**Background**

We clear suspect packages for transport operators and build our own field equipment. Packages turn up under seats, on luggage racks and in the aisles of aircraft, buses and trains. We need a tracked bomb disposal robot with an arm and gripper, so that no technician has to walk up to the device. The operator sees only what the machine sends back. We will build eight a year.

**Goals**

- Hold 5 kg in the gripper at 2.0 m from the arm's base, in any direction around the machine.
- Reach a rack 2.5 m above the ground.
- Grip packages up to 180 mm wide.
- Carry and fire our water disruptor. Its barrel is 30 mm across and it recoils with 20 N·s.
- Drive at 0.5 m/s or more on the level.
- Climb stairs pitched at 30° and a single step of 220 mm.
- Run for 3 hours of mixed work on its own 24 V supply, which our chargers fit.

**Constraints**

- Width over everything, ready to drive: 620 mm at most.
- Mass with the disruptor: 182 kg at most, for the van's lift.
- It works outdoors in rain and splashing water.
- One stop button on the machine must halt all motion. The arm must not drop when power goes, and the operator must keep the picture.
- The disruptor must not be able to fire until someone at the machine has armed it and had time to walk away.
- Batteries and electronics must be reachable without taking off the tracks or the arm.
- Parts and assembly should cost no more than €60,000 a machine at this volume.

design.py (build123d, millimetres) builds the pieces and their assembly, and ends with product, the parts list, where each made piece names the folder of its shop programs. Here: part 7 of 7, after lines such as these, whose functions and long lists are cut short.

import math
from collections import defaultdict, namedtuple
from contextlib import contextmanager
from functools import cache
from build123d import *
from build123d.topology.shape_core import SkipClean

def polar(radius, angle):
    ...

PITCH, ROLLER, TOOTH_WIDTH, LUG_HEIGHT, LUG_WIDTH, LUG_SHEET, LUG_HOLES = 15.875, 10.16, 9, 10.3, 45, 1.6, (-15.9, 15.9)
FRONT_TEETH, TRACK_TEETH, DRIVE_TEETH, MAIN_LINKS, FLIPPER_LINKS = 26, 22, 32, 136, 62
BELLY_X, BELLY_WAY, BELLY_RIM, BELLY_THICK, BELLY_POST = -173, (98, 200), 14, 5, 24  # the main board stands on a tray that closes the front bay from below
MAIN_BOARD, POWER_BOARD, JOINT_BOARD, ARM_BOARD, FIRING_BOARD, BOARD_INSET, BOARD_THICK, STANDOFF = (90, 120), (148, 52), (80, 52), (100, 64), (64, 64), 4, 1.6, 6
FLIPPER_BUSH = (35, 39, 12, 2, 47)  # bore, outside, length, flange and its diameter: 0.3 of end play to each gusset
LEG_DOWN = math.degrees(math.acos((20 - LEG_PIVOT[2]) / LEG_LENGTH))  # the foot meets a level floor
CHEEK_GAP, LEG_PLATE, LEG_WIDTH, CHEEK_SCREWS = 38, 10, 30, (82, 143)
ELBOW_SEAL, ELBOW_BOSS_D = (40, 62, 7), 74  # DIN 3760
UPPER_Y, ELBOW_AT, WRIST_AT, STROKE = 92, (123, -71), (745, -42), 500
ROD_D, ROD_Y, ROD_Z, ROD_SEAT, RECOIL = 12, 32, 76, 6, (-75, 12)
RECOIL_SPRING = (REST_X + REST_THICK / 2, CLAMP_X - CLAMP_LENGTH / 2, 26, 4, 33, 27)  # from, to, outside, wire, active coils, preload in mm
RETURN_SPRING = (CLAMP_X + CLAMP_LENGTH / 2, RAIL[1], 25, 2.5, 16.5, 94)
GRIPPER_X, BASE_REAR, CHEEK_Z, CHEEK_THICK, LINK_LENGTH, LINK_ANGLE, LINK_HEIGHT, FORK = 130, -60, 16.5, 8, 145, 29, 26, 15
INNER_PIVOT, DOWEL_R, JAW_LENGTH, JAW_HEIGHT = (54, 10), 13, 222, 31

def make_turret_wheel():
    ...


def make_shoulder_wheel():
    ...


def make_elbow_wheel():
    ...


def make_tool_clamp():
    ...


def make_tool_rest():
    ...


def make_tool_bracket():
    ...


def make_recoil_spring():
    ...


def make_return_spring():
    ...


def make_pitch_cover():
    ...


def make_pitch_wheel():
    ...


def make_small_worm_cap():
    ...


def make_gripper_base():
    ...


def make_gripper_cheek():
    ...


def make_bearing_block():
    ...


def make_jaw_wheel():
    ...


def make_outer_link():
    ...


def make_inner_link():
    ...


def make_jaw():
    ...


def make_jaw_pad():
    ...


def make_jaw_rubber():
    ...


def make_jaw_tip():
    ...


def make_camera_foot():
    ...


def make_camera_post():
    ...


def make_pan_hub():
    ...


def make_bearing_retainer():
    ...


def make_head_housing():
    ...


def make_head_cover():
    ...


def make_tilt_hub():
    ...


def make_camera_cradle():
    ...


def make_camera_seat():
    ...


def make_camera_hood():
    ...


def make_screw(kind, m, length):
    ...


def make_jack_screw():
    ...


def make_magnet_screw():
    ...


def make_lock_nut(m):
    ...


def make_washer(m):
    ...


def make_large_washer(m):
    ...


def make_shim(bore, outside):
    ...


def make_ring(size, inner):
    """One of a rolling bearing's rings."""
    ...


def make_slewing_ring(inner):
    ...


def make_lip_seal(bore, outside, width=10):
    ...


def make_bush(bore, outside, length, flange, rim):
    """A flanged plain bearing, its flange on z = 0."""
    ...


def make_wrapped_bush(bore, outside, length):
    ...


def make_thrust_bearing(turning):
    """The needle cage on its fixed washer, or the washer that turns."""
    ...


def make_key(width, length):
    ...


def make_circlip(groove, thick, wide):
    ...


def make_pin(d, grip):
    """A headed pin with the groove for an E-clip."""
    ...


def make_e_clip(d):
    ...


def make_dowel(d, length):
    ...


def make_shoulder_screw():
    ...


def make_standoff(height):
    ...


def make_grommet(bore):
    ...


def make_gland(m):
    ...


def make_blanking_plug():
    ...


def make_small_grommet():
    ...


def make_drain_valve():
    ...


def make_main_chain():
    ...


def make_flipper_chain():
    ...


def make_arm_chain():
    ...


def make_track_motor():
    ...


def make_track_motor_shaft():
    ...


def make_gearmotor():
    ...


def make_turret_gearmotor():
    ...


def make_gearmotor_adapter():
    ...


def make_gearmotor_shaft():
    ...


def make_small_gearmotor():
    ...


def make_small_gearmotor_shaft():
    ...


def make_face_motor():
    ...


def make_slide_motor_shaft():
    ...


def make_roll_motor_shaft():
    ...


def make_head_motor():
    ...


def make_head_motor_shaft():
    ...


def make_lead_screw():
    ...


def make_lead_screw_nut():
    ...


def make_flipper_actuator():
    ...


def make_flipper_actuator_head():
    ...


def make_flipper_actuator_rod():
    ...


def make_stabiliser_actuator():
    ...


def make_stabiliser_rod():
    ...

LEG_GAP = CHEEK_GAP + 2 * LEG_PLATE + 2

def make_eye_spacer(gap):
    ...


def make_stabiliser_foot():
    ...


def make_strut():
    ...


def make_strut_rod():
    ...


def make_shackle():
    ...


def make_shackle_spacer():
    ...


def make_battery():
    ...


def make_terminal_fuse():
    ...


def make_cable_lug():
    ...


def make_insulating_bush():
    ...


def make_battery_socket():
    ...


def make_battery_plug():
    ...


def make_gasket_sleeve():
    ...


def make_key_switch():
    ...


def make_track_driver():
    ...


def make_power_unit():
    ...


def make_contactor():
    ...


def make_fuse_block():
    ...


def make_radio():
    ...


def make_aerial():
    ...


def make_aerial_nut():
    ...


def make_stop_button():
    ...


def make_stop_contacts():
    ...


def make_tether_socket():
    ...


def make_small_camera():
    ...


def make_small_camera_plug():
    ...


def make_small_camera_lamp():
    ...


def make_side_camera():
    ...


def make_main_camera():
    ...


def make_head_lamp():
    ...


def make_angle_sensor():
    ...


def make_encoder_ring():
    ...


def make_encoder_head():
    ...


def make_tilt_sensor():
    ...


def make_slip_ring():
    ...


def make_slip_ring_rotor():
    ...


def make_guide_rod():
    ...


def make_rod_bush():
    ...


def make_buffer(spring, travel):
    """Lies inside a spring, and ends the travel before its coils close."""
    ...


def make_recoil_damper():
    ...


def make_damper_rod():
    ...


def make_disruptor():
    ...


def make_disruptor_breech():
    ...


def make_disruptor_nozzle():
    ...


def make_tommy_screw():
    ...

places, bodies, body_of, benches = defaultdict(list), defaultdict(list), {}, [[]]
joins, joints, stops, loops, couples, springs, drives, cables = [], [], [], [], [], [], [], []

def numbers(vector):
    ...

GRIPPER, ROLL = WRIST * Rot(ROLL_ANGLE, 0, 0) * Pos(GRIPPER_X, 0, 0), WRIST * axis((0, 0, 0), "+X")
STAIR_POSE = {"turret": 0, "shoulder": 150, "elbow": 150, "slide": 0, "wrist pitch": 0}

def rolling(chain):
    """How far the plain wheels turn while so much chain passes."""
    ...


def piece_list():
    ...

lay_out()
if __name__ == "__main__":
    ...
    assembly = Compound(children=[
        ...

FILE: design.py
        *[place * make_pitch_cover() for place in places["Pitch cover"]],  # Pitch cover
        *[place * make_small_worm_cap() for place in places["Small worm cap"]],  # Small worm cap
        *[place * make_gripper_cheek() for place in places["Gripper cheek"]],  # Gripper cheek
        *[place * make_bearing_block() for place in places["Bearing block"]],  # Bearing block
        *[place * make_gripper_base() for place in places["Gripper base"]],  # Gripper base
        *[place * make_camera_foot() for place in places["Camera foot"]],  # Camera foot
        *[place * make_outer_link() for place in places["Outer link"]],  # Outer link
        *[place * make_jaw() for place in places["Jaw"]],  # Jaw
        *[place * make_inner_link() for place in places["Inner link"]],  # Inner link
        *[place * make_jaw_pad() for place in places["Jaw pad"]],  # Jaw pad
        *[place * make_jaw_rubber() for place in places["Jaw rubber"]],  # Jaw rubber
        *[place * make_jaw_tip() for place in places["Jaw tip"]],  # Jaw tip
        *[place * make_camera_post() for place in places["Camera post"]],  # Camera post
        *[place * make_head_housing() for place in places["Head housing"]],  # Head housing
        *[place * make_pan_hub() for place in places["Pan hub"]],  # Pan hub
        *[place * make_bearing_retainer() for place in places["Bearing retainer"]],  # Bearing retainer
        *[place * make_tilt_hub() for place in places["Tilt hub"]],  # Tilt hub
        *[place * make_head_cover() for place in places["Head cover"]],  # Head cover
        *[place * make_camera_cradle() for place in places["Camera cradle"]],  # Camera cradle
        *[place * make_camera_seat() for place in places["Camera seat"]],  # Camera seat
        *[place * make_camera_hood() for place in places["Camera hood"]],  # Camera hood
        *[place * make_tool_rest() for place in places["Tool rest"]],  # Tool rest
        *[place * make_recoil_spring() for place in places["Recoil spring"]],  # Recoil spring
        *[place * make_tool_clamp() for place in places["Tool clamp"]],  # Tool clamp
        *[place * make_return_spring() for place in places["Return spring"]],  # Return spring
        *[place * make_tool_bracket() for place in places["Tool bracket"]],  # Tool bracket
        *[place * make_grommet(5) for place in places["Sealing grommet 5"]],  # Sealing grommet 5
        *[place * make_grommet(4) for place in places["Sealing grommet 4"]],  # Sealing grommet 4
        *[place * make_bush(*FLIPPER_BUSH) for place in places["Bush 35x39x12"]],  # Bush 35x39x12
        *[place * make_side_camera() for place in places["Side camera"]],  # Side camera
        *[place * make_shackle_spacer() for place in places["Shackle spacer"]],  # Shackle spacer
        *[place * make_shackle() for place in places["Shackle"]],  # Shackle
        *[place * make_flipper_actuator() for place in places["Flipper actuator"]],  # Flipper actuator
        *[place * make_flipper_actuator_head() for place in places["Flipper actuator head"]],  # Flipper actuator head
        *[place * make_flipper_actuator_rod() for place in places["Flipper actuator rod"]],  # Flipper actuator rod
        *[place * make_small_camera() for place in places["Small camera"]],  # Small camera
        *[place * make_small_camera_lamp() for place in places["Small camera lamp"]],  # Small camera lamp
        *[place * make_small_camera_plug() for place in places["Small camera plug"]],  # Small camera plug
        *[place * make_track_motor() for place in places["Track motor"]],  # Track motor
        *[place * make_track_motor_shaft() for place in places["Track motor shaft"]],  # Track motor shaft
        *[place * make_bush(16, 18, 12, 1, 24) for place in places["Bush 16x18x12"]],  # Bush 16x18x12
        *[place * make_strut() for place in places["Strut"]],  # Strut
        *[place * make_strut_rod() for place in places["Strut rod"]],  # Strut rod
        *[place * make_flipper_chain() for place in places["Flipper chain"]],  # Flipper chain
        *[place * make_main_chain() for place in places["Main chain"]],  # Main chain
        *[place * make_stabiliser_actuator() for place in places["Stabiliser actuator"]],  # Stabiliser actuator
        *[place * make_stabiliser_rod() for place in places["Stabiliser rod"]],  # Stabiliser rod
        *[place * make_eye_spacer(CHEEK_GAP) for place in places["Short eye spacer"]],  # Short eye spacer
        *[place * make_eye_spacer(LEG_GAP) for place in places["Long eye spacer"]],  # Long eye spacer
        *[place * make_stabiliser_foot() for place in places["Stabiliser foot"]],  # Stabiliser foot
        *[place * make_bush(12, 14, 9, 1, 20) for place in places["Bush 12x14x9"]],  # Bush 12x14x9
        *[place * make_shoulder_screw() for place in places["Shoulder screw"]],  # Shoulder screw
        *[place * make_standoff(STANDOFF) for place in places["Standoff"]],  # Standoff
        *[place * make_standoff(BELLY_POST) for place in places["Long standoff"]],  # Long standoff
        *[place * make_track_driver() for place in places["Track driver"]],  # Track driver
        *[place * make_power_unit() for place in places["Power unit"]],  # Power unit
        *[place * make_contactor() for place in places["Contactor"]],  # Contactor
        *[place * make_fuse_block() for place in places["Fuse block"]],  # Fuse block
        *[place * make_radio() for place in places["Radio"]],  # Radio
        *[place * make_tether_socket() for place in places["Tether socket"]],  # Tether socket
        *[place * make_battery_socket() for place in places["Battery socket"]],  # Battery socket
        *[place * make_battery_plug() for place in places["Battery plug"]],  # Battery plug
        *[place * make_battery() for place in places["Battery"]],  # Battery
        *[place * make_terminal_fuse() for place in places["Terminal fuse"]],  # Terminal fuse
        *[place * make_cable_lug() for place in places["Cable lug"]],  # Cable lug
        *[place * make_insulating_bush() for place in places["Insulating bush"]],  # Insulating bush
        *[place * make_small_grommet() for place in places["Small grommet"]],  # Small grommet
        *[place * make_blanking_plug() for place in places["Blanking plug"]],  # Blanking plug

        *[place * make_drain_valve() for place in places["Drain valve"]],  # Drain valve
        *[place * make_stop_button() for place in places["Stop button"]],  # Stop button
        *[place * make_stop_contacts() for place in places["Stop contacts"]],  # Stop contacts
        *[place * make_key_switch() for place in places["Key switch"]],  # Key switch
        *[place * make_stop_contacts() for place in places["Key switch contacts"]],  # Key switch contacts
        *[place * make_key_switch() for place in places["Arming key"]],  # Arming key
        *[place * make_stop_contacts() for place in places["Arming key contacts"]],  # Arming key contacts
        *[place * make_aerial() for place in places["Aerial"]],  # Aerial
        *[place * make_aerial_nut() for place in places["Aerial nut"]],  # Aerial nut
        *[place * make_lip_seal(110, 130) for place in places["Lip seal 110x130"]],  # Lip seal 110x130
        *[place * make_slewing_ring(False) for place in places["Slewing ring outer"]],  # Slewing ring outer
        *[place * make_slewing_ring(True) for place in places["Slewing ring inner"]],  # Slewing ring inner
        *[place * make_encoder_ring() for place in places["Encoder ring"]],  # Encoder ring
        *[place * make_turret_wheel() for place in places["Turret wheel"]],  # Turret wheel
        *[place * make_encoder_head() for place in places["Encoder head"]],  # Encoder head
        *[place * make_tilt_sensor() for place in places["Tilt sensor"]],  # Tilt sensor
        *[place * make_turret_gearmotor() for place in places["Turret gearmotor"]],  # Turret gearmotor
        *[place * make_gearmotor_shaft() for place in places["Turret gearmotor shaft"]],  # Turret gearmotor shaft
        *[place * make_gasket_sleeve() for place in places["Gasket sleeve"]],  # Gasket sleeve
        *[place * make_wrapped_bush(35, 39, 30) for place in places["Bush 35x39x30"]],  # Bush 35x39x30
        *[place * make_thrust_bearing(False) for place in places["Thrust bearing"]],  # Thrust bearing
        *[place * make_thrust_bearing(True) for place in places["Thrust washer"]],  # Thrust washer
        *[place * make_lip_seal(70, 95) for place in places["Lip seal 70x95"]],  # Lip seal 70x95
        *[place * make_lip_seal(*ELBOW_SEAL) for place in places["Lip seal 40x62"]],  # Lip seal 40x62
        *[place * make_shoulder_wheel() for place in places["Shoulder wheel"]],  # Shoulder wheel
        *[place * make_circlip(57, 2, 5.8) for place in places["Circlip 60"]],  # Circlip 60
        *[place * make_elbow_wheel() for place in places["Elbow wheel"]],  # Elbow wheel
        *[place * make_magnet_screw() for place in places["Magnet screw"]],  # Magnet screw
        *[place * make_angle_sensor() for place in places["Angle sensor"]],  # Angle sensor
        *[place * make_gearmotor() for place in places["Arm gearmotor"]],  # Arm gearmotor
        *[place * make_gearmotor_adapter() for place in places["Arm gearmotor adapter"]],  # Arm gearmotor adapter
        *[place * make_gearmotor_shaft() for place in places["Arm gearmotor shaft"]],  # Arm gearmotor shaft
        *[place * make_arm_chain() for place in places["Arm chain"]],  # Arm chain
        *[place * make_lead_screw() for place in places["Lead screw"]],  # Lead screw
        *[place * make_lead_screw_nut() for place in places["Lead screw nut"]],  # Lead screw nut
        *[place * make_face_motor() for place in places["Slide gearmotor"]],  # Slide gearmotor
        *[place * make_slide_motor_shaft() for place in places["Slide motor shaft"]],  # Slide motor shaft
        *[place * make_face_motor() for place in places["Roll gearmotor"]],  # Roll gearmotor
        *[place * make_roll_motor_shaft() for place in places["Roll motor shaft"]],  # Roll motor shaft
        *[place * make_circlip(28.6, 1.5, 3.5) for place in places["Circlip 30"]],  # Circlip 30
        *[place * make_slip_ring() for place in places["Slip ring"]],  # Slip ring
        *[place * make_slip_ring_rotor() for place in places["Slip ring rotor"]],  # Slip ring rotor
        *[place * make_pitch_wheel() for place in places["Pitch wheel"]],  # Pitch wheel
        *[place * make_small_gearmotor() for place in places["Pitch gearmotor"]],  # Pitch gearmotor
        *[place * make_small_gearmotor_shaft() for place in places["Pitch gearmotor shaft"]],  # Pitch gearmotor shaft
        *[place * make_jaw_wheel() for place in places["Jaw wheel"]],  # Jaw wheel
        *[place * make_small_gearmotor() for place in places["Small gearmotor"]],  # Small gearmotor
        *[place * make_small_gearmotor_shaft() for place in places["Small gearmotor shaft"]],  # Small gearmotor shaft
        *[place * make_grommet(8) for place in places["Sealing grommet 8"]],  # Sealing grommet 8
        *[place * make_grommet(9) for place in places["Sealing grommet 9"]],  # Sealing grommet 9
        *[place * make_circlip(19, 1.2, 2.6) for place in places["Circlip 20"]],  # Circlip 20
        *[place * make_head_motor() for place in places["Head gearmotor"]],  # Head gearmotor
        *[place * make_head_motor_shaft() for place in places["Head gearmotor shaft"]],  # Head gearmotor shaft
        *[place * make_main_camera() for place in places["Main camera"]],  # Main camera
        *[place * make_head_lamp() for place in places["Head lamp"]],  # Head lamp
        *[place * make_recoil_damper() for place in places["Recoil damper"]],  # Recoil damper
        *[place * make_damper_rod() for place in places["Damper rod"]],  # Damper rod
        *[place * make_guide_rod() for place in places["Guide rod"]],  # Guide rod
        *[place * make_buffer(RECOIL_SPRING, RECOIL[0]) for place in places["Recoil buffer"]],  # Recoil buffer
        *[place * make_rod_bush() for place in places["Rod bush"]],  # Rod bush
        *[place * make_buffer(RETURN_SPRING, RECOIL[1]) for place in places["Return buffer"]],  # Return buffer
        *[place * make_disruptor() for place in places["Disruptor"]],  # Disruptor
        *[place * make_disruptor_nozzle() for place in places["Disruptor nozzle"]],  # Disruptor nozzle
        *[place * make_disruptor_breech() for place in places["Disruptor breech"]],  # Disruptor breech
        *[place * make_tommy_screw() for place in places["Tommy screw"]],  # Tommy screw
        *[place * make_ring("3004", True) for place in places["Bearing 3004 inner ring"]],  # Bearing 3004 inner ring
        *[place * make_ring("3004", False) for place in places["Bearing 3004 outer ring"]],  # Bearing 3004 outer ring
        *[place * make_ring("3200", True) for place in places["Bearing 3200 inner ring"]],  # Bearing 3200 inner ring
        *[place * make_ring("3200", False) for place in places["Bearing 3200 outer ring"]],  # Bearing 3200 outer ring
        *[place * make_ring("6001", True) for place in places["Bearing 6001 inner ring"]],  # Bearing 6001 inner ring
        *[place * make_ring("6001", False) for place in places["Bearing 6001 outer ring"]],  # Bearing 6001 outer ring
        *[place * make_ring("6005", True) for place in places["Bearing 6005 inner ring"]],  # Bearing 6005 inner ring
        *[place * make_ring("6005", False) for place in places["Bearing 6005 outer ring"]],  # Bearing 6005 outer ring
        *[place * make_ring("6204", True) for place in places["Bearing 6204 inner ring"]],  # Bearing 6204 inner ring
        *[place * make_ring("6204", False) for place in places["Bearing 6204 outer ring"]],  # Bearing 6204 outer ring
        *[place * make_ring("6806", True) for place in places["Bearing 6806 inner ring"]],  # Bearing 6806 inner ring
        *[place * make_ring("6806", False) for place in places["Bearing 6806 outer ring"]],  # Bearing 6806 outer ring
        *[place * make_ring("6809", True) for place in places["Bearing 6809 inner ring"]],  # Bearing 6809 inner ring
        *[place * make_ring("6809", False) for place in places["Bearing 6809 outer ring"]],  # Bearing 6809 outer ring
        *[place * make_ring("6906", True) for place in places["Bearing 6906 inner ring"]],  # Bearing 6906 inner ring
        *[place * make_ring("6906", False) for place in places["Bearing 6906 outer ring"]],  # Bearing 6906 outer ring
        *[place * make_ring("7004", True) for place in places["Bearing 7004 inner ring"]],  # Bearing 7004 inner ring
        *[place * make_ring("7004", False) for place in places["Bearing 7004 outer ring"]],  # Bearing 7004 outer ring
        *[place * make_ring("32007", True) for place in places["Bearing 32007 inner ring"]],  # Bearing 32007 inner ring
        *[place * make_ring("32007", False) for place in places["Bearing 32007 outer ring"]],  # Bearing 32007 outer ring
        *[place * make_ring("32012", True) for place in places["Bearing 32012 inner ring"]],  # Bearing 32012 inner ring
        *[place * make_ring("32012", False) for place in places["Bearing 32012 outer ring"]],  # Bearing 32012 outer ring
        *[place * make_ring("71902", True) for place in places["Bearing 71902 inner ring"]],  # Bearing 71902 inner ring
        *[place * make_ring("71902", False) for place in places["Bearing 71902 outer ring"]],  # Bearing 71902 outer ring
        *[place * make_screw("Button", 3, 8) for place in places["Button screw M3x8"]],  # Button screw M3x8
        *[place * make_screw("Button", 3, 10) for place in places["Button screw M3x10"]],  # Button screw M3x10
        *[place * make_screw("Button", 3, 12) for place in places["Button screw M3x12"]],  # Button screw M3x12
        *[place * make_screw("Button", 3, 30) for place in places["Button screw M3x30"]],  # Button screw M3x30
        *[place * make_screw("Button", 4, 6) for place in places["Button screw M4x6"]],  # Button screw M4x6
        *[place * make_screw("Button", 4, 8) for place in places["Button screw M4x8"]],  # Button screw M4x8
        *[place * make_screw("Button", 4, 10) for place in places["Button screw M4x10"]],  # Button screw M4x10
        *[place * make_screw("Button", 4, 12) for place in places["Button screw M4x12"]],  # Button screw M4x12
        *[place * make_screw("Button", 4, 16) for place in places["Button screw M4x16"]],  # Button screw M4x16
        *[place * make_screw("Button", 4, 20) for place in places["Button screw M4x20"]],  # Button screw M4x20
        *[place * make_screw("Button", 5, 6) for place in places["Button screw M5x6"]],  # Button screw M5x6
        *[place * make_screw("Button", 5, 8) for place in places["Button screw M5x8"]],  # Button screw M5x8
        *[place * make_screw("Button", 5, 10) for place in places["Button screw M5x10"]],  # Button screw M5x10
        *[place * make_screw("Button", 5, 12) for place in places["Button screw M5x12"]],  # Button screw M5x12
        *[place * make_screw("Button", 5, 16) for place in places["Button screw M5x16"]],  # Button screw M5x16
        *[place * make_screw("Button", 5, 20) for place in places["Button screw M5x20"]],  # Button screw M5x20
        *[place * make_screw("Button", 5, 25) for place in places["Button screw M5x25"]],  # Button screw M5x25
        *[place * make_screw("Button", 5, 30) for place in places["Button screw M5x30"]],  # Button screw M5x30
        *[place * make_screw("Button", 6, 8) for place in places["Button screw M6x8"]],  # Button screw M6x8
        *[place * make_screw("Button", 6, 12) for place in places["Button screw M6x12"]],  # Button screw M6x12
        *[place * make_screw("Button", 6, 16) for place in places["Button screw M6x16"]],  # Button screw M6x16
        *[place * make_screw("Button", 6, 20) for place in places["Button screw M6x20"]],  # Button screw M6x20
        *[place * make_screw("Button", 6, 30) for place in places["Button screw M6x30"]],  # Button screw M6x30
        *[place * make_screw("Button", 6, 35) for place in places["Button screw M6x35"]],  # Button screw M6x35
        *[place * make_screw("Button", 6, 40) for place in places["Button screw M6x40"]],  # Button screw M6x40
        *[place * make_screw("Button", 6, 60) for place in places["Button screw M6x60"]],  # Button screw M6x60
        *[place * make_screw("Button", 8, 12) for place in places["Button screw M8x12"]],  # Button screw M8x12
        *[place * make_screw("Button", 8, 16) for place in places["Button screw M8x16"]],  # Button screw M8x16
        *[place * make_screw("Button", 8, 20) for place in places["Button screw M8x20"]],  # Button screw M8x20
        *[place * make_screw("Button", 8, 25) for place in places["Button screw M8x25"]],  # Button screw M8x25
        *[place * make_screw("Button", 8, 40) for place in places["Button screw M8x40"]],  # Button screw M8x40
        *[place * make_screw("Button", 10, 20) for place in places["Button screw M10x20"]],  # Button screw M10x20
        *[place * make_screw("Button", 10, 65) for place in places["Button screw M10x65"]],  # Button screw M10x65
        *[place * make_screw("Button", 10, 80) for place in places["Button screw M10x80"]],  # Button screw M10x80
        *[place * make_screw("Button", 10, 90) for place in places["Button screw M10x90"]],  # Button screw M10x90
        *[place * make_screw("Cap", 3, 10) for place in places["Cap screw M3x10"]],  # Cap screw M3x10
        *[place * make_screw("Cap", 5, 12) for place in places["Cap screw M5x12"]],  # Cap screw M5x12
        *[place * make_screw("Cap", 5, 16) for place in places["Cap screw M5x16"]],  # Cap screw M5x16
        *[place * make_screw("Cap", 5, 25) for place in places["Cap screw M5x25"]],  # Cap screw M5x25
        *[place * make_screw("Cap", 5, 30) for place in places["Cap screw M5x30"]],  # Cap screw M5x30
        *[place * make_screw("Cap", 5, 50) for place in places["Cap screw M5x50"]],  # Cap screw M5x50
        *[place * make_screw("Cap", 6, 20) for place in places["Cap screw M6x20"]],  # Cap screw M6x20
        *[place * make_screw("Cap", 6, 25) for place in places["Cap screw M6x25"]],  # Cap screw M6x25
        *[place * make_screw("Cap", 6, 30) for place in places["Cap screw M6x30"]],  # Cap screw M6x30
        *[place * make_screw("Cap", 8, 10) for place in places["Cap screw M8x10"]],  # Cap screw M8x10
        *[place * make_screw("Cap", 8, 20) for place in places["Cap screw M8x20"]],  # Cap screw M8x20
        *[place * make_screw("Cap", 8, 35) for place in places["Cap screw M8x35"]],  # Cap screw M8x35
        *[place * make_dowel(5, 32) for place in places["Dowel 5x32"]],  # Dowel 5x32
        *[place * make_dowel(6, 20) for place in places["Dowel 6x20"]],  # Dowel 6x20
        *[place * make_dowel(6, 30) for place in places["Dowel 6x30"]],  # Dowel 6x30
        *[place * make_dowel(8, 20) for place in places["Dowel 8x20"]],  # Dowel 8x20
        *[place * make_e_clip(8) for place in places["E-clip 8"]],  # E-clip 8
        *[place * make_e_clip(10) for place in places["E-clip 10"]],  # E-clip 10
        *[place * make_e_clip(12) for place in places["E-clip 12"]],  # E-clip 12
        *[place * make_gland(12) for place in places["Gland M12"]],  # Gland M12
        *[place * make_gland(16) for place in places["Gland M16"]],  # Gland M16
        *[place * make_jack_screw() for place in places["Hex screw M6x55"]],  # Hex screw M6x55
        *[place * make_key(3, 14) for place in places["Key 3x14"]],  # Key 3x14
        *[place * make_key(4, 20) for place in places["Key 4x20"]],  # Key 4x20
        *[place * make_key(8, 40) for place in places["Key 8x40"]],  # Key 8x40
        *[place * make_key(10, 40) for place in places["Key 10x40"]],  # Key 10x40
        *[place * make_key(10, 45) for place in places["Key 10x45"]],  # Key 10x45
        *[place * make_key(10, 80) for place in places["Key 10x80"]],  # Key 10x80
        *[place * make_key(18, 50) for place in places["Key 18x50"]],  # Key 18x50
        *[place * make_large_washer(5) for place in places["Large washer M5"]],  # Large washer M5
        *[place * make_large_washer(6) for place in places["Large washer M6"]],  # Large washer M6
        *[place * make_large_washer(8) for place in places["Large washer M8"]],  # Large washer M8
        *[place * make_large_washer(10) for place in places["Large washer M10"]],  # Large washer M10
        *[place * make_lock_nut(4) for place in places["Lock nut M4"]],  # Lock nut M4
        *[place * make_lock_nut(10) for place in places["Lock nut M10"]],  # Lock nut M10
        *[place * make_pin(8, 26) for place in places["Pin 8x26"]],  # Pin 8x26
        *[place * make_pin(8, 49) for place in places["Pin 8x49"]],  # Pin 8x49
        *[place * make_pin(10, 49) for place in places["Pin 10x49"]],  # Pin 10x49
        *[place * make_pin(12, 45) for place in places["Pin 12x45"]],  # Pin 12x45
        *[place * make_pin(12, 58) for place in places["Pin 12x58"]],  # Pin 12x58
        *[place * make_pin(12, 80) for place in places["Pin 12x80"]],  # Pin 12x80
        *[place * make_screw("Set", 6, 12) for place in places["Set screw M6x12"]],  # Set screw M6x12
        *[place * make_shim(20, 28) for place in places["Shim 20x28"]],  # Shim 20x28
        *[place * make_shim(25, 35) for place in places["Shim 25x35"]],  # Shim 25x35
        *[place * make_shim(30, 42) for place in places["Shim 30x42"]],  # Shim 30x42
        *[place * make_shim(35, 45) for place in places["Shim 35x45"]],  # Shim 35x45
        *[place * make_screw("Sunk", 3, 16) for place in places["Sunk screw M3x16"]],  # Sunk screw M3x16
        *[place * make_screw("Sunk", 4, 10) for place in places["Sunk screw M4x10"]],  # Sunk screw M4x10
        *[place * make_screw("Sunk", 4, 12) for place in places["Sunk screw M4x12"]],  # Sunk screw M4x12
        *[place * make_screw("Sunk", 4, 16) for place in places["Sunk screw M4x16"]],  # Sunk screw M4x16
        *[place * make_screw("Sunk", 4, 25) for place in places["Sunk screw M4x25"]],  # Sunk screw M4x25
        *[place * make_screw("Sunk", 4, 35) for place in places["Sunk screw M4x35"]],  # Sunk screw M4x35
        *[place * make_screw("Sunk", 5, 12) for place in places["Sunk screw M5x12"]],  # Sunk screw M5x12
        *[place * make_screw("Sunk", 5, 20) for place in places["Sunk screw M5x20"]],  # Sunk screw M5x20
        *[place * make_screw("Sunk", 6, 16) for place in places["Sunk screw M6x16"]],  # Sunk screw M6x16
        *[place * make_screw("Sunk", 6, 20) for place in places["Sunk screw M6x20"]],  # Sunk screw M6x20
        *[place * make_screw("Sunk", 8, 20) for place in places["Sunk screw M8x20"]],  # Sunk screw M8x20
        *[place * make_screw("Sunk", 8, 25) for place in places["Sunk screw M8x25"]],  # Sunk screw M8x25
        *[place * make_screw("Sunk", 8, 35) for place in places["Sunk screw M8x35"]],  # Sunk screw M8x35
        *[place * make_washer(4) for place in places["Washer M4"]],  # Washer M4
        *[place * make_washer(6) for place in places["Washer M6"]],  # Washer M6
        *[place * make_washer(10) for place in places["Washer M10"]],  # Washer M10
    ])
    product = {
        "name": "Tracked bomb disposal robot",
        "yearly": 8,
        "pieces": piece_list(),
        "bodies": bodies,
        "joins": joins,
        "joints": joints,
        "stops": stops,
        "loops": loops,
        "couples": couples,
        "springs": springs,
        "drives": drives,
        "tools": [{"on": "Jaw pad-1", "at": numbers((GRIPPER * Pos(INNER_PIVOT[0] + polar(LINK_LENGTH, LINK_ANGLE)[0] + JAW_LENGTH - 36, 0, 0)).position), "payload_kg": 5}],
        "cables": cables,
        "order": benches[0],
        "show": [
            {"move": {"left track": 360, "right track": 360, **rolling(DRIVE_TEETH * PITCH), "flippers": -20, "camera pan": 22}, "seconds": 1, "steady": True},
            {"move": {"left stabiliser": round(LEG_DOWN, 1), "right stabiliser": round(LEG_DOWN, 1), "shoulder": 60, "elbow": 70, "jaws": 15}, "seconds": 1.2},
            {"move": {"turret": -35, "shoulder": 125, "elbow": 100, "slide": 300, "wrist pitch": -40, "wrist roll": 90, "camera tilt": -10}, "seconds": 1.3},
            {"move": {"jaws": -22}, "seconds": 0.5},
            {"move": {"turret": 30, "shoulder": 85, "elbow": 120, "slide": STROKE, "wrist pitch": -30, "wrist roll": 180, "camera tilt": -30}, "seconds": 1.3},
            {"move": {**STAIR_POSE, "camera tilt": 0}, "seconds": 1},
            {"move": {"left stabiliser": 0, "right stabiliser": 0}, "seconds": 0.6},
        ],
        "spec": {"grams": 182000, "volts": 24, "run_hours": 3},
    }
